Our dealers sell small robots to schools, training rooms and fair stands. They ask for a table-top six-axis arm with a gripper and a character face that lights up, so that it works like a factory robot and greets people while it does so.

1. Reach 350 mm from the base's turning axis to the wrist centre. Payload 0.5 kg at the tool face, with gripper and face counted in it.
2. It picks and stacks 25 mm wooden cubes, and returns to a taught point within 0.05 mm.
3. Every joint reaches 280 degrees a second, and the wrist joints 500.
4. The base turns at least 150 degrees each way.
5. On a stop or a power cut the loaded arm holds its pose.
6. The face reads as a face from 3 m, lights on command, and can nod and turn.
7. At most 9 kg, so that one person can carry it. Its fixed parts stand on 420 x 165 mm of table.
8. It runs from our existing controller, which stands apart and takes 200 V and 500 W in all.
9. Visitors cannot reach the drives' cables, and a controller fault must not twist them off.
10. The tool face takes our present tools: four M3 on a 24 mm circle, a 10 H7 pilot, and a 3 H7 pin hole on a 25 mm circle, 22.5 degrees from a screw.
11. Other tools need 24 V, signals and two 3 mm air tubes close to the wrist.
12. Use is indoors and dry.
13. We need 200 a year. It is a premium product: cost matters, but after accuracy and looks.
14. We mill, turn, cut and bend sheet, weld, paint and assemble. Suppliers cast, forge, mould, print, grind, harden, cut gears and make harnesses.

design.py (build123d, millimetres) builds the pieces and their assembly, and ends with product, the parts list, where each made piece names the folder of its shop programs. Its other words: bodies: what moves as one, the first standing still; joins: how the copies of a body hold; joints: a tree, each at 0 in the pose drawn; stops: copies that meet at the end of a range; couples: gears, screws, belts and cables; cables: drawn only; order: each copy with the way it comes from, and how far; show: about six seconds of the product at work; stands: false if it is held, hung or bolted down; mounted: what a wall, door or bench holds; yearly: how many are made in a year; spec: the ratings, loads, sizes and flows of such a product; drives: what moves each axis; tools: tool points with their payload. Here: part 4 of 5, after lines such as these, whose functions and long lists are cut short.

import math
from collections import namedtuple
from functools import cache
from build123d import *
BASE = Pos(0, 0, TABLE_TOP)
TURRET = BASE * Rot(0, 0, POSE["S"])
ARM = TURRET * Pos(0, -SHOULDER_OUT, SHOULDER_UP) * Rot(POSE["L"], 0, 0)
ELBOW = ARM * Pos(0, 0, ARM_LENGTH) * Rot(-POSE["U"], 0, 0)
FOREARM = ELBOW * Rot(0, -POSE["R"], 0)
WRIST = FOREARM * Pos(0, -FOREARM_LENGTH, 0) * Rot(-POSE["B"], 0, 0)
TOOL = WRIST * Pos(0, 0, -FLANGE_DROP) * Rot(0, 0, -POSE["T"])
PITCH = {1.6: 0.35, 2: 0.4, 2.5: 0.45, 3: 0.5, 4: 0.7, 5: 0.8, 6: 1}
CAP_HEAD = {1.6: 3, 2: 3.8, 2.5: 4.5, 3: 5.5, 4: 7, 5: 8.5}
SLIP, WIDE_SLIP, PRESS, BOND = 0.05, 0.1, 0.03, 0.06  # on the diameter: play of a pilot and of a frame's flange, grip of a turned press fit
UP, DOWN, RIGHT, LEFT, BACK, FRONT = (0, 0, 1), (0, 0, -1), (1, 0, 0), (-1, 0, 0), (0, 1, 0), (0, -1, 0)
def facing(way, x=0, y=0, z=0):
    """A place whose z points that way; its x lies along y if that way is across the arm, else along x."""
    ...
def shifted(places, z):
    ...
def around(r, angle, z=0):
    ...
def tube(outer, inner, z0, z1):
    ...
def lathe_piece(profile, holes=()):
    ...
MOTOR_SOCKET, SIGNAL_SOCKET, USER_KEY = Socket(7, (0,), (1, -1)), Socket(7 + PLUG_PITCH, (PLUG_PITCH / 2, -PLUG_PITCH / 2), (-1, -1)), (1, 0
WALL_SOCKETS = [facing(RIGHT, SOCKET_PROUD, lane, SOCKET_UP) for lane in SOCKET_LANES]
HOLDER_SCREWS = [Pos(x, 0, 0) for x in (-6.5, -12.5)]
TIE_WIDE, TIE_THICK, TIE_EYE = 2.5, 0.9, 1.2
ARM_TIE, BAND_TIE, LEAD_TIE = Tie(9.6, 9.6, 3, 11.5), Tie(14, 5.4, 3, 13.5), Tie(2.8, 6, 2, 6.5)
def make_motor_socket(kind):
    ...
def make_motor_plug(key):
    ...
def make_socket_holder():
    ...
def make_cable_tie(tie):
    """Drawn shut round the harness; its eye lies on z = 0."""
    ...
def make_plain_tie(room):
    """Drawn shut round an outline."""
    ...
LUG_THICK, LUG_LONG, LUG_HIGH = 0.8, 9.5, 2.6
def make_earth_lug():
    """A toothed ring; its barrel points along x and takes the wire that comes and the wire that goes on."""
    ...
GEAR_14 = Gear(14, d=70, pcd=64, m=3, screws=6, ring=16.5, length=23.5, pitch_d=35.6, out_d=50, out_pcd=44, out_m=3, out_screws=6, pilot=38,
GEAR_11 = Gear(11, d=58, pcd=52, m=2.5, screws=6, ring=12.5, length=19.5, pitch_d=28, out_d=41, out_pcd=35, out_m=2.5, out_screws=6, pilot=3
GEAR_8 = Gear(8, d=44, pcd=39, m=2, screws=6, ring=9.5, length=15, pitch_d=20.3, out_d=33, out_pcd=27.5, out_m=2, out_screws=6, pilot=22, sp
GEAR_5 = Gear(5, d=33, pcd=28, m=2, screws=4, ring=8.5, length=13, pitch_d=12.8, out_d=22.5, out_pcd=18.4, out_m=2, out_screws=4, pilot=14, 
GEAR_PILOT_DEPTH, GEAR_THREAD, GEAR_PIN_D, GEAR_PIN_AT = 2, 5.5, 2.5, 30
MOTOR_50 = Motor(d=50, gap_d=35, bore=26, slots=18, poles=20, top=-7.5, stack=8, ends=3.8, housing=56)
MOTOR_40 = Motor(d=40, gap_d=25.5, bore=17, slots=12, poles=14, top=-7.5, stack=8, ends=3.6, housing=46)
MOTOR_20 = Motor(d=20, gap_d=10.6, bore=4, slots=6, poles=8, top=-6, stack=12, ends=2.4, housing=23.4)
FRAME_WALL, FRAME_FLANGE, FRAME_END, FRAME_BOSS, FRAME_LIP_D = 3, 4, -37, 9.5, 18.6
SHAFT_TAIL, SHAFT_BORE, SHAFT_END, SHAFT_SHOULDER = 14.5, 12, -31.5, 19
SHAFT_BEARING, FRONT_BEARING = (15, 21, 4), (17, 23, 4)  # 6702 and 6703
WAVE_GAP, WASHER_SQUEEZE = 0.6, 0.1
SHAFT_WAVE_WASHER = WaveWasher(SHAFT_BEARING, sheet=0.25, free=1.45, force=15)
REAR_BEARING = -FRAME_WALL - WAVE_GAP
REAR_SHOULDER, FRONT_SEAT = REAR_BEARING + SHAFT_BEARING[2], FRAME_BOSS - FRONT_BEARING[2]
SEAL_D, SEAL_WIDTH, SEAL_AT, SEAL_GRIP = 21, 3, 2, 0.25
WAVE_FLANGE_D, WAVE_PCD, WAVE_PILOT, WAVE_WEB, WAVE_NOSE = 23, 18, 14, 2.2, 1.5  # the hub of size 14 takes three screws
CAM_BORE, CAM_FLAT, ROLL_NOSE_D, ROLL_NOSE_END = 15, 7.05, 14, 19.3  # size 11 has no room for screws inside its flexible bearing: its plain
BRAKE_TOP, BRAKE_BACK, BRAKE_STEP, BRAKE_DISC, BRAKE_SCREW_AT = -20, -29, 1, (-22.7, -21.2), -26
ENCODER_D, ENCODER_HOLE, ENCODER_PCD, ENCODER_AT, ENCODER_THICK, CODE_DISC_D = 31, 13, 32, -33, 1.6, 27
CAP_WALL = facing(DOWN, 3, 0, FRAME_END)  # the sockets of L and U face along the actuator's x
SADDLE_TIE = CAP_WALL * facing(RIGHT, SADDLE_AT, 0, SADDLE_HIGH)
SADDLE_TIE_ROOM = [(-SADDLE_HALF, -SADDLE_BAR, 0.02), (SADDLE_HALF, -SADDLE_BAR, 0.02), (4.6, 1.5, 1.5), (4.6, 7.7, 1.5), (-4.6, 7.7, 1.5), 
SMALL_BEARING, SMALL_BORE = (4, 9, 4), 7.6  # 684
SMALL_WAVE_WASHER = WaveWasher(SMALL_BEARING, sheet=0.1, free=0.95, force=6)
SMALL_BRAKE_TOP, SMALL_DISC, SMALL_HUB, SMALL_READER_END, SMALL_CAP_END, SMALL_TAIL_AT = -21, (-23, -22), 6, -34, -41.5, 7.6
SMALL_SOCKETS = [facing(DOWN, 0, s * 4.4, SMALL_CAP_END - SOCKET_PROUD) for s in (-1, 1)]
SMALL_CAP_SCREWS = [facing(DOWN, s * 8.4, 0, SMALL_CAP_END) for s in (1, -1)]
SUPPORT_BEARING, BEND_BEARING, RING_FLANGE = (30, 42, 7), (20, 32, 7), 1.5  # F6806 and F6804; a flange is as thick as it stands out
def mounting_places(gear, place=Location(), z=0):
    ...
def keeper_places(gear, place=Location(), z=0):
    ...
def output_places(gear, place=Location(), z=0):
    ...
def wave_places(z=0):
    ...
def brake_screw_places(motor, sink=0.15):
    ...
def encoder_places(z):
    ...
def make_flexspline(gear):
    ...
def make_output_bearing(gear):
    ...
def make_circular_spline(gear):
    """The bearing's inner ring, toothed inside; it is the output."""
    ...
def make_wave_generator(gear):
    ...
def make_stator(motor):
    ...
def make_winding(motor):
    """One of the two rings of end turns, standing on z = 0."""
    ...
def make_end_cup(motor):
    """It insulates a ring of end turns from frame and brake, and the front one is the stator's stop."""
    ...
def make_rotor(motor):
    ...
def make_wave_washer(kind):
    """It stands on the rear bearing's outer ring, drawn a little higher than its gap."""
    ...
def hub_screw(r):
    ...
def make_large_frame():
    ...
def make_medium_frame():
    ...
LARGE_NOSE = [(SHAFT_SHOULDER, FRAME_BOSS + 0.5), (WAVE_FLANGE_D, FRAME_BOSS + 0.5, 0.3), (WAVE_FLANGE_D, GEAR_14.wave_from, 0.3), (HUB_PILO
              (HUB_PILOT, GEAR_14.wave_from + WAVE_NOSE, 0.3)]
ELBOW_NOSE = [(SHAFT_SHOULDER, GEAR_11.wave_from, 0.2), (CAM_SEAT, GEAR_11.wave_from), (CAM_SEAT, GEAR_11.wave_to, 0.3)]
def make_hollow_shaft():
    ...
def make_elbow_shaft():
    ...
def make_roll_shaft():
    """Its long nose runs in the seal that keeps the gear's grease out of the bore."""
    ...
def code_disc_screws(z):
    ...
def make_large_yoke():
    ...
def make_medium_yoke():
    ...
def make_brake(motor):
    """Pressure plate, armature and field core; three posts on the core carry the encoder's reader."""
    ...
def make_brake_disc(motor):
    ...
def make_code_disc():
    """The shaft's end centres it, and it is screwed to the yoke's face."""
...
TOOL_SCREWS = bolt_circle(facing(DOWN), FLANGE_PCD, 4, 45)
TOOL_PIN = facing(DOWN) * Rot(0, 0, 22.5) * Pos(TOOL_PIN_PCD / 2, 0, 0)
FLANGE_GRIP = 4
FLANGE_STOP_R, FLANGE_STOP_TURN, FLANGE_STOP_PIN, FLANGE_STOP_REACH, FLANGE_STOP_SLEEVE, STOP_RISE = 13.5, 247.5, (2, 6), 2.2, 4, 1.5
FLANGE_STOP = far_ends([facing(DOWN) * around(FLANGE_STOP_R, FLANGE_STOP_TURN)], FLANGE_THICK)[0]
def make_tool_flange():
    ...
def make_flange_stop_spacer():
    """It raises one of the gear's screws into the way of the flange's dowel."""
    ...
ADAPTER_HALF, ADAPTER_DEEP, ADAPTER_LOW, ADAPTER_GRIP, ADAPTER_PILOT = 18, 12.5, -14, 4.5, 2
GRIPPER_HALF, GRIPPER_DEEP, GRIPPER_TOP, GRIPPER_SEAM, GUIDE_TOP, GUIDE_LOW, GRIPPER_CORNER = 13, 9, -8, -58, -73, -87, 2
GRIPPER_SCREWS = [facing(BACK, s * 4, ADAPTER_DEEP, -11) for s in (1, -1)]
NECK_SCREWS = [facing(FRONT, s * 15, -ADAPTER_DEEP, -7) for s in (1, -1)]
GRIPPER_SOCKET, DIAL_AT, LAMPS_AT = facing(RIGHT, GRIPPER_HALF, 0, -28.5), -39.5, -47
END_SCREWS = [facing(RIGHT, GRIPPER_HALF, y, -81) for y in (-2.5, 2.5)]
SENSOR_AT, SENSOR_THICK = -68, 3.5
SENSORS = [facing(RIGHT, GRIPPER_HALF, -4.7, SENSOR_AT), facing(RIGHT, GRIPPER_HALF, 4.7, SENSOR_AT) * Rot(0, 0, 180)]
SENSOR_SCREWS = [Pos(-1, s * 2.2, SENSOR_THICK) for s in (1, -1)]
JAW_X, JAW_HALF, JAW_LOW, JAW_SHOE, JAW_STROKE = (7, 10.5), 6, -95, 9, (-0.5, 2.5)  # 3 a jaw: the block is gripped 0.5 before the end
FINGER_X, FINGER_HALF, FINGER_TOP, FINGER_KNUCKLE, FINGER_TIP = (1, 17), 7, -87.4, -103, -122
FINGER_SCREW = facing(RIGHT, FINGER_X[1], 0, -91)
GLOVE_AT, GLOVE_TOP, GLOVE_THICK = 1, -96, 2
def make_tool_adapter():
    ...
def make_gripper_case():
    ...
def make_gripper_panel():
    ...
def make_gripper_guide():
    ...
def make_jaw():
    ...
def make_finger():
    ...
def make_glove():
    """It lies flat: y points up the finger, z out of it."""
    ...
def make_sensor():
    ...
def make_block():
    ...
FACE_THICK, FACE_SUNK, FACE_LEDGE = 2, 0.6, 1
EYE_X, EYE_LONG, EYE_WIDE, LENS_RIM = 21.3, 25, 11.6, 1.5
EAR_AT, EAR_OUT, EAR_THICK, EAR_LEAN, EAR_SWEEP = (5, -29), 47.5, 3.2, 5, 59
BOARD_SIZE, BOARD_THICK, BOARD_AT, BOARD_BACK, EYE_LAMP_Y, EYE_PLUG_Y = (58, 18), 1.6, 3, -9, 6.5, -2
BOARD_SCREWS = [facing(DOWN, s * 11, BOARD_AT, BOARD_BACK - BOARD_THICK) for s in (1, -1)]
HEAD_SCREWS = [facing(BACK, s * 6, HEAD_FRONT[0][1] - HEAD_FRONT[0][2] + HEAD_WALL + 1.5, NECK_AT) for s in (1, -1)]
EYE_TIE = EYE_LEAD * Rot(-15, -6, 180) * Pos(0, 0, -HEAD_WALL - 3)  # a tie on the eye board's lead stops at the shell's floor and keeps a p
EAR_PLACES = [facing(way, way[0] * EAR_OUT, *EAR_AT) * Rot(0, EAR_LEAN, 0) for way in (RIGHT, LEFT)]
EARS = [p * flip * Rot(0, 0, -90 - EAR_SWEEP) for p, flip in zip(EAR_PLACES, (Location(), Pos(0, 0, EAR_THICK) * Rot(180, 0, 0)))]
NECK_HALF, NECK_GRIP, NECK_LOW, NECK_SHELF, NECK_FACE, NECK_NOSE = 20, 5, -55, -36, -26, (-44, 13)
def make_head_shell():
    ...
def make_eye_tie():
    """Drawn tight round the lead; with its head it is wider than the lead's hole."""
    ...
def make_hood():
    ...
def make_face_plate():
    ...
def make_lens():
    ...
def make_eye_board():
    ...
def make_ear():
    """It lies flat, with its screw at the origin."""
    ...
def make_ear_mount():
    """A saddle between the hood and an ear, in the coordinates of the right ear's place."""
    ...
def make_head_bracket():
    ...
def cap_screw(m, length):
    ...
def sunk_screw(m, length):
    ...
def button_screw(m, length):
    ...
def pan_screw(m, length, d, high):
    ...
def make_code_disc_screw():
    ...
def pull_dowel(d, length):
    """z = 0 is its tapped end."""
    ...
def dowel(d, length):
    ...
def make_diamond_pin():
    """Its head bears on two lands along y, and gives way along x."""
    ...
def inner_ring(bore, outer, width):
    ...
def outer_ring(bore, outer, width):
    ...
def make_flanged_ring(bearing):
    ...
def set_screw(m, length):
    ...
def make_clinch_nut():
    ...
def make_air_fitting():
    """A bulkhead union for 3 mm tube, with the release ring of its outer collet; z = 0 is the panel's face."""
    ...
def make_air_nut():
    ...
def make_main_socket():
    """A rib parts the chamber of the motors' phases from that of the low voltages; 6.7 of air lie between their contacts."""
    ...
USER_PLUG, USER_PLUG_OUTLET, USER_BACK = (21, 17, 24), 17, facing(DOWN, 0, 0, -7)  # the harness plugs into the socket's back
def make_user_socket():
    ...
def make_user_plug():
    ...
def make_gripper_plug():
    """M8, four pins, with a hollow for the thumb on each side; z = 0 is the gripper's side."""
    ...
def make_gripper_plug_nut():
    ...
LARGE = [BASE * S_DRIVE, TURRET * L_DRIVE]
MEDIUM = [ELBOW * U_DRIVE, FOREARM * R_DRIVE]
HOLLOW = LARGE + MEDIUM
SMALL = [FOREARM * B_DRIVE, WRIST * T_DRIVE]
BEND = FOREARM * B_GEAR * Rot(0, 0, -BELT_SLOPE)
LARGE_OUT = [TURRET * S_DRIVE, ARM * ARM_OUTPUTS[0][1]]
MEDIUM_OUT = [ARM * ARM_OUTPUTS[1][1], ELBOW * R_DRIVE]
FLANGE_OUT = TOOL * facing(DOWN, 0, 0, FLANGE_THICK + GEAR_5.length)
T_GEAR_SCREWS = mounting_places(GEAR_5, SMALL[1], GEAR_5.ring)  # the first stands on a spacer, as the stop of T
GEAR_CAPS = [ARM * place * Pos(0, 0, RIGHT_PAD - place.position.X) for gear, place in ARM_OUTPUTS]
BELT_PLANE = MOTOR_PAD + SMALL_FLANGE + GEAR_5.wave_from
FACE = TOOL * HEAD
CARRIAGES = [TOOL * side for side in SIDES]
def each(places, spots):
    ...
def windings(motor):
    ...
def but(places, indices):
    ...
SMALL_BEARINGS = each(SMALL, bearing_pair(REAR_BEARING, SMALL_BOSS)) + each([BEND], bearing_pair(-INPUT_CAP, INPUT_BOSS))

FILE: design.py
SHAFT_PLUGS = shifted(LARGE, LARGE_NOSE[-1][1] - 0.5) + shifted(MEDIUM[:1], ELBOW_NOSE[-1][1] - 0.5)
DRUMS = [TURRET * SHOULDER_AXIS, ELBOW * ELBOW_AXIS]
SUPPORTS = shifted(DRUMS, SUPPORT_AT)
LEAD_TRAY = FOREARM * TRAY
BEND_SUPPORT = LEAD_TRAY * facing(DOWN, 0, 0, RING_FLANGE)
GROOVE_PADS = {joint: [drum_end(axis) * around(CHEEK_STOP[joint].r, a, -GROOVE_DEEP) for a in groove_ends(joint)] for joint, axis in zip("LU", DRUMS)}
POST_PADS = each([BASE * Rot(0, 0, STOP_TURN)], stop_pads(POST_SPAN, POST_HALF, (LUG_LOW + POST_TOP) / 2))
ROLL_PADS = each(MEDIUM[1:], stop_pads(ROLL_BLOCK, ROLL_PAD_HALF, ROLL_FOOT_TOP + ROLL_PAD[1] / 2))
MEDIUM_GEAR_SCREWS = mounting_places(GEAR_11, MEDIUM[0], GEAR_11.ring) + but(mounting_places(GEAR_11, MEDIUM[1], GEAR_11.ring), ROLL_STOPS)
WALLS = [BASE * BASE_HOLDER, LARGE[1] * CAP_WALL, MEDIUM[0] * CAP_WALL, LEAD_TRAY * TRAY_SOCKETS]
MOTOR_SOCKETS, SIGNAL_SOCKETS = (each(WALLS, [WALL_SOCKETS[k]]) + each(SMALL, [SMALL_SOCKETS[k]]) for k in (0, 1))
MOTOR_SOCKETS.append(LEAD_TRAY * COUPLER)
SIGNAL_PLUGS = each(SIGNAL_SOCKETS, [Pos(x, 0, 0) for x in SIGNAL_SOCKET.mouths])  # at each motor the bus comes in, then goes on; a terminator ends it
LUGS = [BASE * BASE_LUG, TURRET * SHOULDER * hatch_lug(TURRET_HATCH), ARM * ARM_LUG, ELBOW * hatch_lug(ELBOW_HATCH), *each([FOREARM], FOREARM_LUGS), WRIST * WRIST_LUG]
TURRET_LID_SCREWS, ELBOW_LID_SCREWS = each([TURRET * SHOULDER], hatch_screws(TURRET_HATCH, COVER_WALL)), each([ELBOW], hatch_screws(ELBOW_HATCH, COVER_WALL))
AIR_FITTINGS = each([BASE], AIR_INLETS) + each([FOREARM * PORT], AIR_OUTLETS)
AIR_NUTS = shifted(AIR_FITTINGS[:2], -BRACKET_THICK) + shifted(AIR_FITTINGS[2:], -PORT_THICK)
TIES = [BASE * BASE_TIE] + each([ARM], ARM_TIES)
FOREARM_COVERS = {"Upper right cover": (1, 1), "Lower right cover": (1, -1), "Upper left cover": (-1, 1), "Lower left cover": (-1, -1)}
EAR_WASHER, SMALL_WASHER = 0.8, 0.5

if __name__ == "__main__":
    assembly = Compound(children=[
        BASE * make_base_plate(),  # Base plate-1
        BASE * make_base(),  # Base-1
        *[BASE * p * cap_screw(3, 10) for p in shifted(BASE_SCREWS, -BASE_COUNTERBORE)],  # Base screw
        *[BASE * p * dowel(BASE_PIN_D, 10) for p in shifted(BASE_PINS, -6)],  # Base pin
        BASE * EARTH_SCREW * lathe_piece(tube(7, 3.2, 0, SMALL_WASHER)),  # Earth washer-1
        *[p * make_earth_lug() for p in LUGS],  # Earth lug
        *[p * pan_screw(3, 5, 5.6, 2.4) for p in [*shifted(LUGS, LUG_THICK), BASE * EARTH_SCREW * Pos(0, 0, SMALL_WASHER)]],  # Earth screw
        BASE * make_connector_bracket(),  # Connector bracket-1
        *[BASE * p * button_screw(3, 8) for p in shifted(TAB_SCREWS, BRACKET_THICK)],  # Tab screw
        BASE * make_tail_cover(),  # Tail cover-1
        *[BASE * p * button_screw(2.5, 8) for p in SIDE_SCREWS],  # Side screw
        BASE * MAIN_SOCKET * make_main_socket(),  # Main socket-1
        *[BASE * p * button_screw(2.5, 5) for p in shifted(SOCKET_SCREWS, 2)],  # Socket screw
        *[p * make_air_fitting() for p in AIR_FITTINGS],  # Air fitting
        *[p * make_air_nut() for p in AIR_NUTS],  # Air nut
        TIES[0] * make_cable_tie(BAND_TIE),  # Band tie-1
        *[ARM * p * make_cable_tie(ARM_TIE) for p in ARM_TIES],  # Cable tie
        *[p * button_screw(3, 5) for p in shifted(TIES, TIE_EYE)],  # Tie screw
        BASE * make_rear_box(),  # Rear box-1
        BASE * make_box_lid(),  # Box lid-1
        *[BASE * p * Rot(180, 0, 0) * make_clinch_nut() for p in shifted(LID_SCREWS, -2 * BOX_THICK)],  # Clinch nut
        *[BASE * p * button_screw(5, 6) for p in LID_SCREWS],  # Lid screw
        *[BASE * p * button_screw(6, 10) for p in FOOT_SCREWS],  # Foot screw
        BASE * make_pedestal(),  # Pedestal-1
        *[BASE * p * sunk_screw(3, 16) for p in PEDESTAL_SCREWS],  # Pedestal screw

        WALLS[0] * make_socket_holder(),  # Socket holder-1
        *[WALLS[0] * p * sunk_screw(2, 5) for p in HOLDER_SCREWS],  # Holder screw
        *[p * make_motor_socket(MOTOR_SOCKET) for p in MOTOR_SOCKETS],  # Motor socket
        *[p * make_motor_plug(MOTOR_SOCKET.key) for p in MOTOR_SOCKETS],  # Motor plug
        *[p * make_motor_socket(SIGNAL_SOCKET) for p in SIGNAL_SOCKETS],  # Signal socket
        *[p * make_motor_plug(SIGNAL_SOCKET.key) for p in SIGNAL_PLUGS[:-1]],  # Signal plug
        SIGNAL_PLUGS[-1] * make_motor_plug(SIGNAL_SOCKET.key),  # Bus terminator-1
        *[p * SADDLE_TIE * make_plain_tie(SADDLE_TIE_ROOM) for p in HOLLOW[1:3]],  # Saddle tie

        *[p * make_large_frame() for p in LARGE],  # Large frame
        *[p * make_stator(MOTOR_50) for p in LARGE],  # Large stator
        *[p * make_winding(MOTOR_50) for p in each(LARGE, windings(MOTOR_50))],  # Large winding
        *[p * make_end_cup(MOTOR_50) for p in each(LARGE, windings(MOTOR_50))],  # Large end cup
        *[p * make_large_yoke() for p in LARGE],  # Large yoke
        *[p * make_rotor(MOTOR_50) for p in LARGE],  # Large rotor
        *[p * make_brake(MOTOR_50) for p in LARGE],  # Large brake
        *[p * make_brake_disc(MOTOR_50) for p in LARGE],  # Large brake disc
        LARGE[0] * make_base_encoder_cap(),  # Base encoder cap-1
        LARGE[1] * make_large_encoder_cap(),  # Large encoder cap-1
        *[p * make_flexspline(GEAR_14) for p in LARGE],  # Large flexspline
        *[p * make_output_bearing(GEAR_14) for p in LARGE],  # Large output bearing
        *[p * make_circular_spline(GEAR_14) for p in LARGE_OUT],  # Large circular spline
        *[p * make_wave_generator(GEAR_14) for p in LARGE],  # Large wave generator
        *[p * button_screw(3, 20) for p in each(LARGE, keeper_places(GEAR_14, z=GEAR_14.ring))],  # Large keeper screw
        *[p * cap_screw(3, 25) for p in mounting_places(GEAR_14, LARGE[1], GEAR_14.ring)],  # Large gear screw
        BASE * make_stop_block(),  # Stop block-1
        *[BASE * p * sunk_screw(3, 30) for p in STOP_SCREWS],  # Stop block screw
        *[p * make_flat_pad(POST_SPAN[1] - POST_SPAN[0], POST_TOP - LUG_LOW, POST_PAD) for p in POST_PADS],  # Post pad

        *[p * make_medium_frame() for p in MEDIUM],  # Medium frame
        *[p * make_stator(MOTOR_40) for p in MEDIUM],  # Medium stator
        *[p * make_winding(MOTOR_40) for p in each(MEDIUM, windings(MOTOR_40))],  # Medium winding
        *[p * make_end_cup(MOTOR_40) for p in each(MEDIUM, windings(MOTOR_40))],  # Medium end cup
        *[p * make_medium_yoke() for p in MEDIUM],  # Medium yoke
        *[p * make_rotor(MOTOR_40) for p in MEDIUM],  # Medium rotor
        *[p * make_brake(MOTOR_40) for p in MEDIUM],  # Medium brake
        *[p * make_brake_disc(MOTOR_40) for p in MEDIUM],  # Medium brake disc
        MEDIUM[0] * make_medium_encoder_cap(),  # Medium encoder cap-1
        MEDIUM[1] * make_roll_encoder_cap(),  # Roll encoder cap-1
        *[p * make_flexspline(GEAR_11) for p in MEDIUM],  # Medium flexspline
        *[p * make_output_bearing(GEAR_11) for p in MEDIUM],  # Medium output bearing
        *[p * make_circular_spline(GEAR_11) for p in MEDIUM_OUT],  # Medium circular spline
        *[p * make_wave_generator(GEAR_11) for p in MEDIUM],  # Medium wave generator
        *[p * cap_screw(2.5, 16) for p in each(MEDIUM, keeper_places(GEAR_11, z=GEAR_11.ring))],  # Medium keeper screw
        *[p * cap_screw(2.5, 20) for p in MEDIUM_GEAR_SCREWS],  # Medium gear screw

        MEDIUM[1] * make_roll_stop(),  # Roll stop-1
        *[MEDIUM[1] * p * sunk_screw(2.5, 25) for p in ROLL_STOP_SCREWS],  # Roll stop screw
        *[p * make_flat_pad(*ROLL_PAD) for p in ROLL_PADS],  # Roll stop pad

        *[p * make_hollow_shaft() for p in LARGE],  # Hollow shaft
        MEDIUM[0] * make_elbow_shaft(),  # Elbow shaft-1
        MEDIUM[1] * make_roll_shaft(),  # Roll shaft-1
        *[p * outer_ring(*FRONT_BEARING) for p in shifted(HOLLOW, FRONT_SEAT)],  # Front bearing outer ring
        *[p * inner_ring(*FRONT_BEARING) for p in shifted(HOLLOW, FRONT_SEAT)],  # Front bearing inner ring
        *[p * outer_ring(*SHAFT_BEARING) for p in shifted(HOLLOW, REAR_BEARING)],  # Shaft bearing outer ring
        *[p * inner_ring(*SHAFT_BEARING) for p in shifted(HOLLOW, REAR_BEARING)],  # Shaft bearing inner ring
        *[p * make_wave_washer(SHAFT_WAVE_WASHER) for p in shifted(HOLLOW, REAR_SHOULDER)],  # Shaft wave washer
        *[p * hub_screw(SHAFT_TAIL / 2 + 3) * set_screw(2, 3) for p in HOLLOW],  # Yoke screw
        *[p * make_seal(FRONT_BEARING[0], SEAL_D) for p in shifted(HOLLOW, SEAL_AT)],  # Shaft seal
        *[p * make_shaft_plug() for p in SHAFT_PLUGS],  # Shaft plug
        *[p * cap_screw(2, 5) for p in each(LARGE, wave_places(WAVE_WEB))],  # Wave screw
        *[p * sunk_screw(2, 5) for p in each(LARGE, brake_screw_places(MOTOR_50)) + each(MEDIUM, brake_screw_places(MOTOR_40))],  # Brake screw
        *[p * make_code_disc() for p in HOLLOW],  # Code disc
        *[p * make_code_disc_screw() for p in each(HOLLOW, code_disc_screws(SHAFT_END))],  # Code disc screw
        *[p * make_encoder_reader() for p in HOLLOW],  # Encoder reader
        *[p * sunk_screw(2, 8) for p in each(HOLLOW, encoder_places(FRAME_END))],  # Encoder screw

        TURRET * make_carrier(),  # Carrier-1
        *[p * sunk_screw(3, 8) for p in output_places(GEAR_14, LARGE_OUT[0], CARRIER_THICK)],  # Carrier screw
        *[TURRET * p * dowel(CARRIER_PIN_D, 8) for p in shifted(CARRIER_PINS, -8)],  # Carrier pin
        TURRET * make_turret(),  # Turret-1
        *[TURRET * p * cap_screw(4, 10) for p in CARRIER_SCREWS],  # Turret screw
        TURRET * make_loop_guide(),  # Loop guide-1
        *[TURRET * p * cap_screw(2, 16) for p in shifted(GUIDE_SCREWS, GUIDE_GRIP)],  # Loop guide screw
        TURRET * GUIDE_TIE * make_plain_tie(GUIDE_TIE_ROOM),  # Guide tie-1
        TURRET * SHOULDER * make_turret_lid(),  # Turret lid-1
        *[p * sunk_screw(2, 6) for p in TURRET_LID_SCREWS],  # Turret lid screw
        *[p * dowel(CHEEK_STOP["L"].wide - BOND, CHEEK_STOP["L"].pad) for p in GROOVE_PADS["L"]],  # Stop pad
        *[p * dowel(CHEEK_STOP["U"].wide - BOND, CHEEK_STOP["U"].pad) for p in GROOVE_PADS["U"]],  # Elbow stop pad
        *[p * make_flanged_ring(SUPPORT_BEARING) for p in SUPPORTS],  # Support bearing outer ring
        *[p * inner_ring(*SUPPORT_BEARING) for p in SUPPORTS],  # Support bearing inner ring

        ARM * make_lower_arm(),  # Lower arm-1
        GEAR_CAPS[0] * make_shoulder_gear_cap(),  # Shoulder gear cap-1
        *[p * cap_screw(3, 12) for p in output_places(GEAR_14, GEAR_CAPS[0], GEAR_CAP_FLANGE[14] - GEAR_14.length)],  # Shoulder screw
        GEAR_CAPS[1] * make_elbow_gear_cap(),  # Elbow gear cap-1
        *[p * cap_screw(2.5, 16) for p in output_places(GEAR_11, GEAR_CAPS[1], GEAR_CAP_FLANGE[11] - GEAR_11.length)],  # Elbow screw
        *[ARM * p * make_journal() for p in JOURNAL_TURNS],  # Journal
        *[ARM * p * make_journal_liner() for p in JOURNALS],  # Journal liner
        *[ARM * p * cap_screw(3, 8) for p in each(JOURNAL_TURNS, shifted(JOURNAL_SCREWS, JOURNAL_FLANGE))],  # Journal screw
        ARM * CHEEK_STOPS[0][0] * pull_dowel(CHEEK_STOP["L"].pin, CHEEK_STOP["L"].long),  # Shoulder stop pin-1
        ARM * CHEEK_STOPS[1][0] * pull_dowel(CHEEK_STOP["U"].pin, CHEEK_STOP["U"].long),  # Elbow stop pin-1
        ARM * make_right_arm_cover(),  # Right arm cover-1
        ARM * make_left_arm_cover(),  # Left arm cover-1
        *[ARM * p * sunk_screw(2, 6) for p in arm_cover_screws(1) + arm_cover_screws(-1)],  # Arm cover screw

        ELBOW * make_elbow_housing(),  # Elbow housing-1
        ELBOW * facing(FRONT) * make_guide_collar(),  # Guide collar-1
        ELBOW * facing(FRONT, 0, SEAL_WIDTH - COLLAR_FRONT) * make_seal(ROLL_NOSE_D, COLLAR_SEAL_D),  # Roll seal-1
        ELBOW * facing(FRONT, 0, -GUIDE_MOUTH) * make_guide_tube(),  # Guide tube-1
        ELBOW * ROLL_PIN * Pos(0, 0, -ROLL_PIN_DEEP) * dowel(ROLL_PIN_D, ROLL_PIN_LONG),  # Roll stop pin-1
        *[p * cap_screw(2.5, 8) for p in output_places(GEAR_11, MEDIUM_OUT[1], NOSE_GRIP)],  # Roll screw
        ELBOW * make_elbow_lid(),  # Elbow lid-1
        *[p * sunk_screw(2, 6) for p in ELBOW_LID_SCREWS],  # Elbow lid screw

        FOREARM * make_forearm(),  # Forearm-1
        FOREARM * make_upper_right_cover(),  # Upper right cover-1
        FOREARM * make_lower_right_cover(),  # Lower right cover-1
        FOREARM * make_upper_left_cover(),  # Upper left cover-1
        FOREARM * make_lower_left_cover(),  # Lower left cover-1
        *[FOREARM * p * sunk_screw(2, 6) for cover in FOREARM_COVERS.values() for p in forearm_cover_screws(*cover)],  # Forearm cover screw
        FOREARM * PORT * make_port_plate(),  # Port plate-1
        *[FOREARM * p * cap_screw(2, 5) for p in shifted(PORT_SCREWS, PORT_THICK)],  # Port screw
        FOREARM * PORT * USER_SOCKET * make_user_socket(),  # User socket-1
        FOREARM * PORT * USER_SOCKET * make_user_plug(),  # User plug-1
        FOREARM * PORT * USER_SOCKET * USER_BACK * make_motor_plug(USER_KEY),  # User lead plug-1
        LEAD_TRAY * make_lead_tray(),  # Lead tray-1
        *[LEAD_TRAY * p * sunk_screw(2, 6) for p in TRAY_SCREWS],  # Tray screw
        LEAD_TRAY * ROLL_SADDLE * make_plain_tie(ROLL_TIE_ROOM),  # Roll tie-1
        LEAD_TRAY * LEAD_TIE_AT * make_cable_tie(LEAD_TIE),  # Lead tie-1
        LEAD_TRAY * LEAD_TIE_AT * Pos(0, 0, TIE_EYE) * cap_screw(2, 6),  # Lead tie screw-1

        *[p * make_small_frame() for p in SMALL],  # Small frame
        *[p * make_stator(MOTOR_20) for p in SMALL],  # Small stator
        *[p * make_winding(MOTOR_20) for p in each(SMALL, windings(MOTOR_20))],  # Small winding
        *[p * make_end_cup(MOTOR_20) for p in each(SMALL, windings(MOTOR_20))],  # Small end cup
        *[p * make_small_shaft() for p in SMALL],  # Small shaft
        *[p * make_rotor(MOTOR_20) for p in SMALL],  # Small rotor
        *[p * outer_ring(*SMALL_BEARING) for p in SMALL_BEARINGS],  # Small bearing outer ring
        *[p * inner_ring(*SMALL_BEARING) for p in SMALL_BEARINGS],  # Small bearing inner ring
        *[p * make_wave_washer(SMALL_WAVE_WASHER) for p in shifted(SMALL_BEARINGS[1::2], SMALL_BEARING[2])],  # Small wave washer
        *[p * make_small_brake() for p in SMALL],  # Small brake
        *[p * make_small_brake_disc() for p in SMALL],  # Small brake disc
        *[p * make_small_brake_hub() for p in SMALL],  # Small brake hub
        *[p * make_small_encoder_hub() for p in SMALL],  # Small encoder hub
        *[p * make_small_encoder_reader() for p in SMALL],  # Small encoder reader
        *[p * make_small_cap() for p in SMALL],  # Small cap
        *[p * cap_screw(1.6, 16) for p in each(SMALL, SMALL_CAP_SCREWS)],  # Small cap screw
        *[p * cap_screw(2, 6) for p in slot_places(SMALL[0])],  # Bend motor screw
        SMALL[0] * Pos(0, 0, GEAR_5.wave_from) * make_pulley(MOTOR_TEETH),  # Motor pulley-1
        BEND * facing(DOWN, 0, 0, INPUT_END + PULLEY_WIDTH) * make_pulley(INPUT_TEETH, -INPUT_END - PULLEY_WIDTH - INPUT_CAP),  # Input pulley-1
        FOREARM * BELT_LINE * Pos(0, 0, BELT_PLANE + (PULLEY_WIDTH - BELT_WIDTH) / 2) * make_belt(),  # Belt-1
        BEND * make_input_cap(),  # Input cap-1
        BEND * make_input_shaft(),  # Input shaft-1
        BEND * make_flexspline(GEAR_8),  # Bend flexspline-1
        BEND * make_output_bearing(GEAR_8),  # Bend output bearing-1
        WRIST * B_OUTPUT * make_circular_spline(GEAR_8),  # Bend circular spline-1
        BEND * make_wave_generator(GEAR_8),  # Bend wave generator-1
        *[FOREARM * p * cap_screw(2, 16) for p in bend_gear_screws()],  # Bend gear screw

        WRIST * make_wrist_body(),  # Wrist body-1
        *[WRIST * p * cap_screw(2, 8) for p in output_places(GEAR_8, B_OUTPUT, BEND_GRIP)],  # Wrist screw
        WRIST * BEND_PIN * Pos(0, 0, -BEND_PIN_DEEP) * make_diamond_pin(),  # Wrist pin-1
        *[FOREARM * p * pull_dowel(*BEND_STOP_PIN) for p in BEND_STOPS],  # Bend stop pin
        WRIST * WRIST_STOP * cap_screw(3, 5),  # Wrist stop screw-1
        WRIST * WRIST_STOP * lathe_piece(tube(STOP_SLEEVE, CAP_HEAD[3] - 0.2, 0, 3)),  # Stop sleeve-1
        BEND_SUPPORT * make_flanged_ring(BEND_BEARING),  # Bend support bearing outer ring-1
        BEND_SUPPORT * inner_ring(*BEND_BEARING),  # Bend support bearing inner ring-1
        WRIST * Pos(0, 0, BODY_TOP + 1.7) * make_plain_tie(WRIST_TIE_ROOM),  # Wrist tie-1
        WRIST * WRIST_JOURNAL * make_wrist_journal(),  # Wrist journal-1
        WRIST * WRIST_JOURNAL * make_wrist_liner(),  # Wrist liner-1
        *[WRIST * WRIST_JOURNAL * p * cap_screw(2, 16) for p in shifted(WRIST_JOURNAL_SCREWS, WRIST_JOURNAL_END)],  # Wrist journal screw
        WRIST * make_wrist_cap(),  # Wrist cap-1
        *[WRIST * p * cap_screw(2, 16) for p in shifted(CAP_SCREWS, CAP_POST)],  # Wrist cap screw
        WRIST * make_wrist_chin(),  # Wrist chin-1
        *[WRIST * p * cap_screw(2, 12) for p in shifted(CHIN_SCREWS, CHIN_POST)],  # Wrist chin screw
        SMALL[1] * make_flexspline(GEAR_5),  # Small flexspline-1
        SMALL[1] * make_output_bearing(GEAR_5),  # Small output bearing-1
        FLANGE_OUT * make_circular_spline(GEAR_5),  # Small circular spline-1
        SMALL[1] * make_wave_generator(GEAR_5),  # Small wave generator-1
        T_GEAR_SCREWS[0] * make_flange_stop_spacer(),  # Flange stop spacer-1
        *[p * cap_screw(2, 16) for p in shifted(T_GEAR_SCREWS[:1], STOP_RISE) + T_GEAR_SCREWS[1:]],  # Small gear screw
        TOOL * make_tool_flange(),  # Tool flange-1
        TOOL * FLANGE_STOP * Pos(0, 0, FLANGE_STOP_REACH - FLANGE_STOP_PIN[1]) * dowel(*FLANGE_STOP_PIN),  # Flange stop pin-1
        TOOL * FLANGE_STOP * lathe_piece(tube(FLANGE_STOP_SLEEVE, FLANGE_STOP_PIN[0] - 0.1, 0, FLANGE_STOP_REACH)),  # Flange stop sleeve-1
        *[p * cap_screw(2, 8) for p in output_places(GEAR_5, FLANGE_OUT, FLANGE_GRIP)],  # Flange screw

        TOOL * make_tool_adapter(),  # Tool adapter-1
        TOOL * TOOL_PIN * Pos(0, 0, -4) * dowel(3, 8),  # Tool pin-1
        *[TOOL * p * cap_screw(3, 10) for p in shifted(TOOL_SCREWS, ADAPTER_GRIP)],  # Adapter screw
        TOOL * make_gripper_case(),  # Gripper case-1
        TOOL * make_gripper_panel(),  # Gripper panel-1
        TOOL * make_gripper_guide(),  # Gripper guide-1
        CARRIAGES[0] * make_jaw(),  # Right jaw-1
        CARRIAGES[1] * make_jaw(),  # Left jaw-1
        *[TOOL * p * cap_screw(2.5, 8) for p in GRIPPER_SCREWS],  # Gripper screw
        *[TOOL * p * cap_screw(2, 5) for p in END_SCREWS],  # Guide end screw
        TOOL * GRIPPER_SOCKET * make_gripper_plug(),  # Gripper plug-1
        TOOL * GRIPPER_SOCKET * make_gripper_plug_nut(),  # Gripper plug nut-1
        *[TOOL * p * make_sensor() for p in SENSORS],  # Jaw sensor
        *[TOOL * p * pan_screw(1.6, 6, 3.2, 1.3) for p in each(SENSORS, SENSOR_SCREWS)],  # Sensor screw
        *[p * make_finger() for p in CARRIAGES],  # Finger
        *[p * FINGER_SCREW * cap_screw(3, 10) for p in CARRIAGES],  # Finger screw
        TOOL * facing(RIGHT, FINGER_X[1], GLOVE_AT, GLOVE_TOP) * make_glove(),  # Glove-1
        TOOL * Pos(0, 0, FINGER_KNUCKLE - 13) * make_block(),  # Block-1

        TOOL * make_head_bracket(),  # Head bracket-1
        *[TOOL * p * cap_screw(3, 10) for p in shifted(NECK_SCREWS, NECK_GRIP)],  # Bracket screw
        FACE * make_head_shell(),  # Head shell-1
        *[FACE * p * pan_screw(2.9, 13, 5.5, 2.4) for p in HEAD_SCREWS],  # Head screw
        FACE * EYE_TIE * make_eye_tie(),  # Eye tie-1
        FACE * make_hood(),  # Hood-1
        *[FACE * p * make_ear_mount() for p in EAR_PLACES],  # Ear mount
        *[FACE * p * make_ear() for p in EARS],  # Ear
        *[FACE * p * lathe_piece(tube(11, 3.7, 0, EAR_WASHER)) for p in shifted(EAR_PLACES, EAR_THICK)],  # Ear washer
        *[FACE * p * lathe_piece(tube(7, 3.2, 0, SMALL_WASHER)) for p in shifted(EAR_PLACES, EAR_THICK + EAR_WASHER)],  # Ear screw washer
        *[FACE * p * pan_screw(2.9, 16, 5.5, 2.4) for p in shifted(EAR_PLACES, EAR_THICK + EAR_WASHER + SMALL_WASHER)],  # Ear screw
        FACE * make_face_plate(),  # Face plate-1
        *[FACE * Pos(s * EYE_X, 0, -FACE_SUNK - FACE_THICK) * make_lens() for s in (1, -1)],  # Lens
        FACE * Pos(0, BOARD_AT, BOARD_BACK - BOARD_THICK) * make_eye_board(),  # Eye board-1
        *[FACE * p * pan_screw(2.2, 6.5, 4.2, 1.8) for p in BOARD_SCREWS],  # Board screw
    ])


# ---------------------------------------------------------------- the product: pieces

BLUE, PRINTED_BLUE, PRINTED_BLACK = "#1238d6 paint", "#2a74dc plastic", "#1b1b1c plastic"
CAST, BAR, SHAFT_STEEL, SHEET = "aluminium A356", "aluminium 6061-T6", "steel C45", "steel DC01"


def xyz(place, *offset):
    return [round(v, 3) for v in (place * Pos(*(offset or (0, 0, 0)))).position]


def way(place, direction=UP):
    return [round(v, 6) for v in (place * Pos(direction)).position - place.position]


def copies(name, count=1, lot=0):
    """The names of one lot of a piece's copies."""
    return [f"{name}-{lot * count + k + 1}" for k in range(count)]


def threads(places, m, depth, male=False, pitch=None):
    return [{"male": male, "d": m, "pitch": pitch or PITCH[m], "from": xyz(p), "to": xyz(p, 0, 0, -depth)} for p in places]


def made(material, finish, *names):
    return {n: {"folder": n.lower().replace(" ", "_"), "material": material, "finish": finish} for n in names}


def unit(name, material, finish, grams, **more):
    return {"bought": name, "material": material, "finish": finish, "grams": grams, **more}


def gear_unit(prefix, gear, ratios, grams):
    name = f"strain wave reducer, hat type {gear.size}, {ratios} to 1, with sealed crossed roller output bearing"
    parts = {f"{prefix} {part}": unit(name, "steel", "steel", g) for part, g in zip(("flexspline", "output bearing", "circular spline", "wave generator"), grams)}
    parts[f"{prefix} circular spline"]["threads"] = threads(output_places(gear), gear.out_m, GEAR_THREAD)
    return parts


def motor_unit(prefix, motor, rating, grams):
    name = f"frameless servo motor {motor.d} x {motor.stack}, 200 V winding, {rating}"
    return {f"{prefix} stator": unit(name, "laminated silicon steel", "dark grey steel", grams[0]), f"{prefix} winding": unit(name, "copper, potted", "copper", grams[1]),
            f"{prefix} end cup": unit(name, "PBT-GF30", "black plastic", grams[3]),
            f"{prefix} rotor": unit(name, "steel ring with neodymium magnets", "nickel", grams[2])}


def brake_unit(prefix, motor, rating, grams):
    name = f"spring brake {motor.d + BRAKE_STEP}, power off, 24 V, {rating}"
    taps = threads(encoder_places(ENCODER_AT), 2, 5.5) + threads(brake_screw_places(motor, (motor.housing - motor.d - BRAKE_STEP) / 2), 2, 4.5)
    return {f"{prefix} brake": unit(name, "steel", "blackened steel", grams[0], threads=taps), f"{prefix} brake disc": unit(name, "bakelite", "brown plastic", grams[1])}


def bearing_unit(prefix, name, grams):
    return {f"{prefix} bearing {ring} ring": unit(name, "bearing steel 100Cr6", "steel", g) for ring, g in zip(("outer", "inner"), grams)}


def tie(kind, grams):
    return unit(f"harness strap, self-locking, {TIE_WIDE} wide, {kind}, nylon, 80 N", "PA6", "white plastic", grams)


def buffer(size, grams):
    return unit(f"buffer {size}, polyurethane 95 Shore A", "polyurethane rubber", "orange rubber", grams)


def stop_pin(d, length, grams):
    return unit(f"pull dowel DIN7979 {d} m6 x {length}, hardened, tapped in one end", "bearing steel 100Cr6", "steel", grams)


def wave_washer(kind, grams):
    return unit(f"wave washer for a {kind.bearing[1]} bearing, {kind.sheet} sheet, {kind.free} free, {kind.force} N at {WAVE_GAP}", "spring steel", "steel", grams, flexible=True)


GRIPPER = "electric parallel gripper 25, servo motor with rack and pinion, 24 V 0.14 A, 3 mm a jaw, 40 N"
GRIPPER_CABLE = "M8 plug, 4 contacts, moulded on its cable"
SMALL_BRAKE = "spring brake 20, power off, 24 V, 0.02 N m, 1.5 W, with its hub"
ENCODER, SMALL_ENCODER = (f"absolute encoder kit {size}, 17 bits, self-powered 16 bit turn count, RS-485, 5 V 60 mA" for size in ("37, optical, 14.5 bore", "20, magnetic, D bore 4"))

STANDARD = {
    "ISO4762 M1.6x16": ["Small cap screw"], "ISO4762 M2x5": ["Wave screw", "Port screw", "Guide end screw"], "ISO4762 M2x6": ["Bend motor screw", "Lead tie screw"], "ISO4762 M2x8": ["Wrist screw", "Flange screw"],
    "ISO4762 M2x12": ["Wrist chin screw"], "ISO4762 M2x16": ["Bend gear screw", "Small gear screw", "Wrist cap screw", "Wrist journal screw", "Loop guide screw"],
    "ISO4762 M2.5x8": ["Roll screw", "Gripper screw"], "ISO4762 M2.5x16": ["Medium keeper screw", "Elbow screw"], "ISO4762 M2.5x20": ["Medium gear screw"],
    "ISO4762 M3x5": ["Wrist stop screw"], "ISO4762 M3x8": ["Journal screw"], "ISO4762 M3x10": ["Base screw", "Adapter screw", "Finger screw", "Bracket screw"],
    "ISO4762 M3x12": ["Shoulder screw"], "ISO4762 M3x25": ["Large gear screw"], "ISO4762 M4x10": ["Turret screw"], "ISO4026 M2x3": ["Yoke screw"],
    "ISO10642 M2x5": ["Brake screw", "Holder screw"], "ISO10642 M2x6": ["Arm cover screw", "Turret lid screw", "Elbow lid screw", "Forearm cover screw", "Tray screw"],
    "ISO10642 M2x8": ["Encoder screw"], "ISO10642 M2.5x25": ["Roll stop screw"], "ISO10642 M3x8": ["Carrier screw"], "ISO10642 M3x16": ["Pedestal screw"], "ISO10642 M3x30": ["Stop block screw"],
    "ISO7380 M2.5x5": ["Socket screw"], "ISO7380 M2.5x8": ["Side screw"], "ISO7380 M3x5": ["Tie screw"], "ISO7380 M3x8": ["Tab screw"], "ISO7380 M3x20": ["Large keeper screw"],
    "ISO7380 M5x6": ["Lid screw"], "ISO7380 M6x10": ["Foot screw"], "ISO7045 M1.6x6": ["Sensor screw"], "ISO7045 M3x5": ["Earth screw"], "ISO7089 M3": ["Earth washer", "Ear screw washer"],
    "TAPPING 2.2x6.5": ["Board screw"], "TAPPING 2.9x13": ["Head screw"], "TAPPING 2.9x16": ["Ear screw"],
    "ISO2338 3x8": ["Carrier pin", "Tool pin"], "ISO2338 4x10": ["Base pin"], "CLINCH M5": ["Clinch nut"],
    "BEARING 684": ["Small bearing outer ring", "Small bearing inner ring"]}
BLACKENED = ("Side screw", "Lid screw", "Foot screw", "Finger screw", "Arm cover screw", "Turret lid screw", "Elbow lid screw", "Forearm cover screw")

PIECES = {
    **made(CAST, BLUE, "Base", "Turret", "Lower arm", "Elbow housing", "Forearm"),
    **made(BAR, "aluminium", "Base plate", "Pedestal", "Large frame", "Medium frame", "Small frame", "Guide collar", "Input cap", "Shoulder gear cap", "Elbow gear cap",
           "Wrist body", "Wrist journal", "Tool adapter"),
    **made("stainless steel 304", "stainless steel", "Guide tube"),
    **made("acetal (POM)", "white plastic", "Roll encoder cap"),
    **made(SHAFT_STEEL, "blackened steel", "Large yoke", "Medium yoke", "Small shaft", "Input shaft", "Journal", "Carrier", "Stop block", "Roll stop", "Flange stop spacer"),
    **made("case-hardening steel 16MnCr5", "blackened steel", "Hollow shaft", "Elbow shaft", "Roll shaft"),
    **made("stainless steel 303", "stainless steel", "Tool flange"),
    **made(SHEET, "#1462dc paint", "Rear box", "Box lid"),
    **made(SHEET, "zinc steel", "Connector bracket", "Port plate"),
    **made("PA12", BLUE, "Tail cover", "Right arm cover", "Left arm cover", "Turret lid", "Elbow lid", *FOREARM_COVERS, "Wrist cap", "Wrist chin"),
    **made("PA12", "black plastic", "Base encoder cap", "Large encoder cap", "Medium encoder cap", "Small cap", "Socket holder", "Lead tray", "Loop guide", "Journal liner", "Wrist liner"),
    **made("PETG", PRINTED_BLACK, "Head shell", "Face plate", "Finger"),
    **made("PA12", "#48484b plastic", "Head bracket", "Ear mount"),
    **made("PETG", PRINTED_BLUE, "Hood", "Ear"),
    **made("PETG", "white plastic", "Glove"),
    **made("resin", "#18e85a plastic", "Lens"),
    **made("FR4", "green", "Eye board"),
    **{n: {"bought": standard, **({"finish": "blackened steel"} if n in BLACKENED else {})} for standard, names in STANDARD.items() for n in names},
    **gear_unit("Large", GEAR_14, 100, (55, 195, 140, 30)), **gear_unit("Medium", GEAR_11, "80 or 50", (36, 105, 80, 13)),
    **gear_unit("Bend", GEAR_8, 50, (20, 36, 44, 8)), **gear_unit("Small", GEAR_5, 50, (11, 21, 18, 3)),
    **motor_unit("Large", MOTOR_50, "0.25 N m, 80 W", (58, 18, 32, 2)), **motor_unit("Medium", MOTOR_40, "0.1 N m, 40 W", (42, 12, 18, 1.6)), **motor_unit("Small", MOTOR_20, "0.02 N m, 10 W", (19, 2, 7, 0.5)),
    **brake_unit("Large", MOTOR_50, "0.3 N m, 4 W", (95, 2)), **brake_unit("Medium", MOTOR_40, "0.15 N m, 3 W", (54, 1)),
    **bearing_unit("Shaft", "thin section bearing 6702 2RS, 15 x 21 x 4", (2.2, 1.2)), **bearing_unit("Front", "thin section bearing 6703 2RS, 17 x 23 x 4", (2.5, 1.4)),
    **bearing_unit("Support", "flanged thin section bearing F6806 2RS, 30 x 42 x 7", (19, 9)), **bearing_unit("Bend support", "flanged thin section bearing F6804 2RS, 20 x 32 x 7", (14, 6)),
    "Code disc screw": unit("countersunk screw ISO7046 M1.6 x 5", "steel", "zinc steel", 0.08, threads=threads([Pos(0, 0, -1)], 1.6, 4, True)),
    "Small brake": unit(SMALL_BRAKE, "steel", "blackened steel", 13, threads=threads(shifted(SMALL_CAP_SCREWS, SMALL_CAP_END - BRAKE_BACK), 1.6, 4.5)),
    "Small brake disc": unit(SMALL_BRAKE, "bakelite", "brown plastic", 0.15), "Small brake hub": unit(SMALL_BRAKE, "steel", "steel", 1.5),
    "Encoder reader": unit(ENCODER, "PBT-GF30", "green plastic", 3), "Code disc": unit(ENCODER, "aluminium", "aluminium", 2.2),
    "Small encoder reader": unit(SMALL_ENCODER, "PBT-GF30", "green plastic", 2), "Small encoder hub": unit(SMALL_ENCODER, "brass", "brass", 0.9),
    "Shaft wave washer": wave_washer(SHAFT_WAVE_WASHER, 0.13), "Small wave washer": wave_washer(SMALL_WAVE_WASHER, 0.02),
    "Shaft seal": unit("shaft seal 17 x 21 x 3, NBR", "rubber NBR", "black rubber", 0.4),
    "Roll seal": unit("shaft seal 14 x 18 x 3, NBR", "rubber NBR", "black rubber", 0.4),
    "Shaft plug": unit("end cap for a 12 bore, 4 wide, NBR", "rubber NBR", "black rubber", 0.3),
    "Post pad": buffer("strip 9 x 4 x 1.2", 0.05), "Stop pad": buffer("12 x 6", 0.8), "Elbow stop pad": buffer("7 x 5", 0.2), "Roll stop pad": buffer("block 7 x 5 x 5", 0.2),
    "Stop sleeve": buffer("sleeve 5.3 x 8 x 3", 0.1), "Flange stop sleeve": buffer("sleeve 1.9 x 4 x 2.2", 0.03),
    "Flange stop pin": unit(f"hardened dowel ISO8734 {FLANGE_STOP_PIN[0]} m6 x {FLANGE_STOP_PIN[1]}", "bearing steel 100Cr6", "steel", 0.15),
    "Shoulder stop pin": stop_pin(CHEEK_STOP["L"].pin, CHEEK_STOP["L"].long, 6.7), "Elbow stop pin": stop_pin(CHEEK_STOP["U"].pin, CHEEK_STOP["U"].long, 3),
    "Bend stop pin": stop_pin(*BEND_STOP_PIN, 1.3), "Roll stop pin": unit(f"hardened dowel ISO8734 {ROLL_PIN_D} m6 x {ROLL_PIN_LONG}", "bearing steel 100Cr6", "steel", 2.4),
    "Wrist pin": unit(f"diamond locating pin, shank {GEAR_PIN_D} m6, head {DIAMOND_D:g}, {BEND_PIN_LONG} long, hardened", "bearing steel 100Cr6", "steel", 0.2),
    "Motor pulley": unit(f"timing pulley, round tooth 2 mm, {MOTOR_TEETH} teeth, D bore 4", "aluminium", "aluminium", 1),
    "Input pulley": unit(f"timing pulley, round tooth 2 mm, {INPUT_TEETH} teeth, one flange, D bore 4", "aluminium", "aluminium", 2),
    "Belt": unit(f"timing belt, round tooth 2 mm, {BELT_WIDTH} wide, endless, {BELT_TEETH} teeth", "rubber CR", "black rubber", 1),
    "Cable tie": tie("screw eye M3", 0.25), "Band tie": tie("screw eye M3", 0.25), "Lead tie": tie("screw eye M2", 0.15),
    "Saddle tie": tie("plain", 0.1), "Guide tie": tie("plain", 0.1), "Roll tie": tie("plain", 0.1), "Wrist tie": tie("plain", 0.2), "Eye tie": tie("plain", 0.1),
    "Earth lug": unit("toothed ring lug M3, for two wires of 1 mm2", "brass", "nickel", 0.5),
    "Motor socket": unit("snap-in socket, keyed, 3 contacts, 300 V 3 A", "PBT-GF30", "black plastic", 0.4),
    "Motor plug": unit("slim latching plug, keyed, 3 contacts, 300 V 3 A", "PBT-GF30", "black plastic", 0.3),
    "Signal socket": unit("snap-in twin socket, keyed, 2 x 6 contacts joined in pairs, 30 V 2 A", "PBT-GF30", "white plastic", 0.8),
    "Signal plug": unit("slim latching plug, keyed, 6 contacts, 30 V 2 A", "PBT-GF30", "white plastic", 0.3),
    "User lead plug": unit("slim latching plug, keyed by a side groove, 6 contacts, 30 V 2 A", "PBT-GF30", "blue plastic", 0.3),
    "Bus terminator": unit("RS-485 terminating plug, keyed, 120 ohm", "PBT-GF30", "white plastic", 0.3),
    "Main socket": unit("panel socket, keyed, 20 contacts for 300 V 3 A and 20 for 30 V 2 A in two chambers, earth first", "PBT-GF30", "black plastic", 16),
    "User socket": unit("snap-in panel socket, keyed, 8 contacts, 24 V 2 A, with a plug-in back", "PBT-GF30", "black plastic", 4),
    "User plug": unit("latching plug with side entry, keyed, 8 contacts, 24 V 2 A", "PBT-GF30", "black plastic", 9),
    "Air fitting": unit("push-in bulkhead union for 3 mm tube, M6 x 0.75", "brass", "nickel", 3, threads=threads([Location()], 6, 9, True, 0.75)),
    "Air nut": unit("panel nut M6 x 0.75", "brass", "nickel", 0.5, threads=threads([Location()], 6, 2, pitch=0.75)),
    "Gripper case": unit(GRIPPER, "aluminium", "aluminium", 78, threads=threads(shifted(GRIPPER_SCREWS, GRIPPER_DEEP - ADAPTER_DEEP), 2.5, 6)
                         + threads(shifted(each(SENSORS, SENSOR_SCREWS), -SENSOR_THICK), 1.6, 4) + threads(shifted([GRIPPER_SOCKET], 5), 8, 5, True, 1)),
    "Gripper panel": unit(GRIPPER, "PET", "black plastic", 0.1),
    "Gripper guide": unit(GRIPPER, "aluminium", "#33363a paint", 20, threads=threads(END_SCREWS, 2, 6)),
    **{n: unit(GRIPPER, "steel", "blackened steel", 5, threads=threads(shifted([FINGER_SCREW], JAW_X[1] - FINGER_X[1]), 3, JAW_X[1] - JAW_X[0])) for n in ("Right jaw", "Left jaw")},
    "Gripper plug": unit(GRIPPER_CABLE, "TPU", "black plastic", 4), "Gripper plug nut": unit(GRIPPER_CABLE, "brass", "nickel", 1.5, threads=threads([Pos(0, 0, 5)], 8, 4, pitch=1)),
    "Jaw sensor": unit("inductive proximity switch in its holder, 24 V PNP", "PBT-GF30", "black plastic", 1),
    "Ear washer": unit("large washer ISO7093 M3.5, 11 x 0.8", "steel", "zinc steel", 0.5),
    "Block": unit("wooden cube 25 mm", "beech", "#d9453c paint", 11, prop=True),
}

# ---------------------------------------------------------------- the product: what moves as one, and what holds it

Hollow = namedtuple("Hollow", "axis size lot fixed output ratio")
ACTUATORS = [Hollow("S", "Large", 0, "base", "turret", 101), Hollow("L", "Large", 1, "turret", "lower arm", 101),
             Hollow("U", "Medium", 0, "elbow", "lower arm", 81), Hollow("R", "Medium", 1, "forearm", "elbow", 51)]
MEDIUM_SCREWS = copies("Medium gear screw", len(MEDIUM_GEAR_SCREWS))
GEAR_SCREWS = {"S": copies("Stop block screw", 6), "L": copies("Large gear screw", 6), "U": MEDIUM_SCREWS[:6], "R": MEDIUM_SCREWS[6:]}
BODIES = {
    "base": ["Base plate-1"],
    "turret": ["Turret-1", "Carrier-1", *copies("Carrier screw", 6), *copies("Carrier pin", 2), *copies("Turret screw", 4), "Support bearing outer ring-1", "Loop guide-1",
               *copies("Loop guide screw", 3), "Guide tie-1", "Saddle tie-1", "Turret lid-1", *copies("Turret lid screw", 2), *copies("Stop pad", 2)],
    "lower arm": ["Lower arm-1", "Shoulder gear cap-1", "Elbow gear cap-1", "Right arm cover-1", "Left arm cover-1", *copies("Shoulder screw", 6), *copies("Elbow screw", 6),
                  *copies("Journal", 2), *copies("Journal liner", 2), *copies("Journal screw", 8), *copies("Arm cover screw", 6), *copies("Support bearing inner ring", 2),
                  *copies("Cable tie", 2), *copies("Tie screw", 3)[1:], "Shoulder stop pin-1", "Elbow stop pin-1"],
    "elbow": ["Elbow housing-1", "Guide collar-1", "Roll seal-1", "Guide tube-1", "Roll stop pin-1", "Elbow lid-1", *copies("Roll screw", 6), *copies("Elbow lid screw", 2),
              "Support bearing outer ring-2", "Saddle tie-2", *copies("Elbow stop pad", 2)],
    "forearm": ["Forearm-1", *(f"{n}-1" for n in FOREARM_COVERS), *copies("Forearm cover screw", 8), "Port plate-1", *copies("Port screw", 4), "User socket-1", "User plug-1",
                *copies("Air fitting", 2, 1), *copies("Air nut", 2, 1), *copies("Bend motor screw", 2), "Belt-1", "Input cap-1", "Bend flexspline-1", "Bend output bearing-1",
                *copies("Bend gear screw", 6), *copies("Small bearing outer ring", 2, 2), "Small wave washer-3", "Bend support bearing outer ring-1", *copies("Bend stop pin", 2),
                "Roll stop-1", *copies("Roll stop screw", 3), *copies("Roll stop pad", 2), "Lead tray-1", *copies("Tray screw", 2), "Roll tie-1", "Lead tie-1", "Lead tie screw-1",
                "Motor socket-7", "Motor plug-7", "User lead plug-1"],
    "wrist": ["Wrist body-1", "Bend circular spline-1", "Wrist journal-1", "Wrist liner-1", "Wrist cap-1", "Wrist chin-1", "Small flexspline-1", "Small output bearing-1", *copies("Wrist screw", 6),
              *copies("Wrist journal screw", 3), *copies("Wrist cap screw", 2), *copies("Wrist chin screw", 2), *copies("Small gear screw", 4), "Bend support bearing inner ring-1",
              "Wrist pin-1", "Wrist stop screw-1", "Stop sleeve-1", "Wrist tie-1", "Flange stop spacer-1"],
    "tool": ["Tool flange-1", "Flange stop pin-1", "Flange stop sleeve-1", "Small circular spline-1", *copies("Flange screw", 4), "Tool adapter-1", "Tool pin-1", *copies("Adapter screw", 4), "Gripper case-1", "Gripper panel-1",
             "Gripper guide-1", "Gripper plug-1", "Gripper plug nut-1", *copies("Gripper screw", 2), *copies("Jaw sensor", 2), *copies("Sensor screw", 4), "Head bracket-1", "Head shell-1", "Hood-1",
             "Face plate-1", "Eye board-1", "Eye tie-1", "Block-1",
             *(c for n in ("Guide end screw", "Bracket screw", "Head screw", "Ear mount", "Ear", "Ear washer", "Ear screw washer", "Ear screw", "Lens", "Board screw") for c in copies(n, 2))],
    "right jaw": ["Right jaw-1", "Finger-1", "Finger screw-1", "Glove-1"],
    "left jaw": ["Left jaw-1", "Finger-2", "Finger screw-2"],
    "B input": ["Input shaft-1", "Input pulley-1", "Bend wave generator-1", *copies("Small bearing inner ring", 2, 2)],
    "B rotor": ["Motor pulley-1"],
    "T rotor": ["Small wave generator-1"],
}
# Screws in metal are set with medium thread locker, and the gears' two faces with liquid gasket; neither is listed
# "glue" is retaining compound on metal and epoxy on plastics and boards; "press" on the nuts is their clinch
JOINS = [*([c, "Base plate-1", "press"] for c in copies("Base pin", 2)), *([c, "Rear box-1", "press"] for c in copies("Clinch nut", 4)),
         *([c, "Turret-1", "press"] for c in copies("Carrier pin", 2)), ["Tool pin-1", "Tool adapter-1", "press"], ["Wrist pin-1", "Wrist body-1", "press"],
         ["Guide collar-1", "Elbow housing-1", "press"], ["Roll seal-1", "Guide collar-1", "press"], ["Guide tube-1", "Guide collar-1", "glue"], ["Roll stop pin-1", "Elbow housing-1", "press"],
         *([f"Support bearing outer ring-{k}", f"{n}-1", "glue"] for k, n in enumerate(("Turret", "Elbow housing"), 1)), ["Bend support bearing outer ring-1", "Forearm-1", "glue"],
         *([f"{n} stop pin-1", "Lower arm-1", "glue"] for n in ("Shoulder", "Elbow")), *([c, "Forearm-1", "press"] for c in copies("Bend stop pin", 2)), ["Stop sleeve-1", "Wrist stop screw-1", "press"],
         ["Flange stop pin-1", "Tool flange-1", "press"], ["Flange stop sleeve-1", "Flange stop pin-1", "press"],
         *([c, f"{n}-1", "glue"] for pad, n in (("Post pad", "Stop block"), ("Stop pad", "Turret"), ("Elbow stop pad", "Elbow housing"), ("Roll stop pad", "Roll stop")) for c in copies(pad, 2)),
         ["Motor socket-7", "Lead tray-1", "snap"], ["Motor plug-7", "Motor socket-7", "snap"], ["User lead plug-1", "User socket-1", "snap"], ["Roll tie-1", "Lead tray-1", "tie"],
         ["Guide tie-1", "Loop guide-1", "tie"], ["Saddle tie-1", "Large encoder cap-1", "tie"], ["Saddle tie-2", "Medium encoder cap-1", "tie"], ["Wrist tie-1", "Small cap-2", "tie"],
         *([f"Journal liner-{k}", f"Journal-{k}", "glue"] for k in (1, 2)), ["Wrist liner-1", "Wrist journal-1", "glue"], ["Small bearing outer ring-5", "Input cap-1", "glue"],
         *([c, "Input shaft-1", "press"] for c in copies("Small bearing inner ring", 2, 2)), ["Input pulley-1", "Input shaft-1", "glue"], ["Bend wave generator-1", "Input shaft-1", "glue"],
         ["Motor pulley-1", "Small shaft-1", "glue"], ["Small wave generator-1", "Small shaft-2", "glue"],
         ["User socket-1", "Port plate-1", "snap"], ["User plug-1", "User socket-1", "snap"], ["Glove-1", "Finger-1", "glue"], ["Face plate-1", "Head shell-1", "glue"],
         *([c, "Face plate-1", "glue"] for c in copies("Lens", 2))]
GROUPS = []


def put(names, place=Location(), direction=UP, travel=50):
    return {"put": [names] if isinstance(names, str) else names, "from": way(place, direction), "travel": travel}


def screwed(name, places, lot=0, travel=30):
    """Screws that go in one by one, each along its own axis."""
    return [put(c, p, UP, travel) for c, p in zip(copies(name, len(places), lot), places)]


def bearing(name, number):
    return [f"{name} bearing {ring} ring-{number}" for ring in ("outer", "inner")]


def gear_parts(size, number=1):
    return [f"{size} {part}-{number}" for part in ("flexspline", "output bearing", "circular spline", "wave generator")]


def sockets(n):
    return [f"{kind} socket-{n + 1}" for kind in ("Motor", "Signal")]


def plugs(n):
    return [f"Motor plug-{n + 1}", f"Signal plug-{2 * n + 1}", f"Signal plug-{2 * n + 2}" if n < 5 else "Bus terminator-1"]


def led(names, *moves):
    """Pieces that go in along several straight moves, each a place, a direction and a length, counted from their seat outward."""
    return {"put": names, "path": [[round(length * v, 3) for v in way(place, direction)] for place, direction, length in moves]}


def earthed(n):
    return [put(f"Earth lug-{n + 1}", LUGS[n], travel=20), put(f"Earth screw-{n + 1}", LUGS[n], travel=20)]


def tied(name):
    return {"put": [name], "in_place": "tied"}


def list_hollow_actuator(n, a, place):
    """Enters one of the four hollow actuators under its bodies, joins and steps of assembly."""
    frame, stator, yoke, rotor, brake, disc = (f"{a.size} {part}-{a.lot + 1}" for part in ("frame", "stator", "yoke", "rotor", "brake", "brake disc"))
    seal, washer, grub, code, reader = (f"{part}-{n + 1}" for part in ("Shaft seal", "Shaft wave washer", "Yoke screw", "Code disc", "Encoder reader"))
    shaft, bungs, wave_screws = SHAFTS[a.axis], [f"Shaft plug-{n + 1}"] * (a.axis != "R"), copies("Wave screw", 3, n) * (a.size == "Large")
    cap, cap_screws, code_screws = CAPS[a.axis], copies("Encoder screw", 3, n), copies("Code disc screw", 2, n)
    flexspline, race, spline, wave = gear = gear_parts(a.size, a.lot + 1)
    front, rear = bearing("Front", n + 1), bearing("Shaft", n + 1)
    outers, inners = map(list, zip(front, rear))
    coils, keepers = copies(f"{a.size} winding", 2, a.lot) + copies(f"{a.size} end cup", 2, a.lot), copies(f"{a.size} keeper screw", 2, a.lot)
    BODIES[a.fixed] += [frame, stator, *coils, brake, cap, seal, washer, reader, flexspline, race, *outers, *keepers, *GEAR_SCREWS[a.axis], *copies("Brake screw", 2, n), *cap_screws]
    BODIES[a.output].append(spline)
    BODIES[f"{a.axis} rotor"] = [shaft, yoke, grub, rotor, disc, code, wave, *bungs, *inners, *code_screws, *wave_screws]
    JOINS.extend([[stator, frame, "glue"], [rotor, yoke, "glue"], [yoke, shaft, "glue"], [outers[0], frame, "glue"], [seal, frame, "press"], *([c, shaft, "press"] for c in inners + bungs),
                  *[[wave, shaft, "glue"]] * (not wave_screws)])
    GROUPS.append({"group": f"{a.axis} magnets", "steps": [{"put": [yoke]}, put(rotor, place)]})
    GROUPS.append({"group": f"{a.axis} shaft", "steps": [{"put": [shaft]}, put(front, place, DOWN)]})
    GROUPS.append({"group": f"{a.axis} actuator", "steps": [
        {"put": [frame]}, put([stator, *coils], place, DOWN), put(seal, place), put(f"@{a.axis} shaft", place), put(washer, place, DOWN), put(rear, place, DOWN),
        put(f"@{a.axis} magnets", place, DOWN), put(grub, place, LEFT, 25), put([brake, disc], place, DOWN), *screwed("Brake screw", each([place], brake_screw_places(MOTOR_50)), n),
        put(code, place, DOWN), put(code_screws, place, DOWN), put(reader, place, DOWN), put(cap, place, DOWN), put(cap_screws, place, DOWN),
        *([led(sockets(n), (WALLS[n], LEFT, 7), (WALLS[n], UP, 15))] if SOCKET_WALLS[n] == cap else []),
        *(put(c, place) for c in (*bungs, gear, wave_screws, keepers) if c)]})
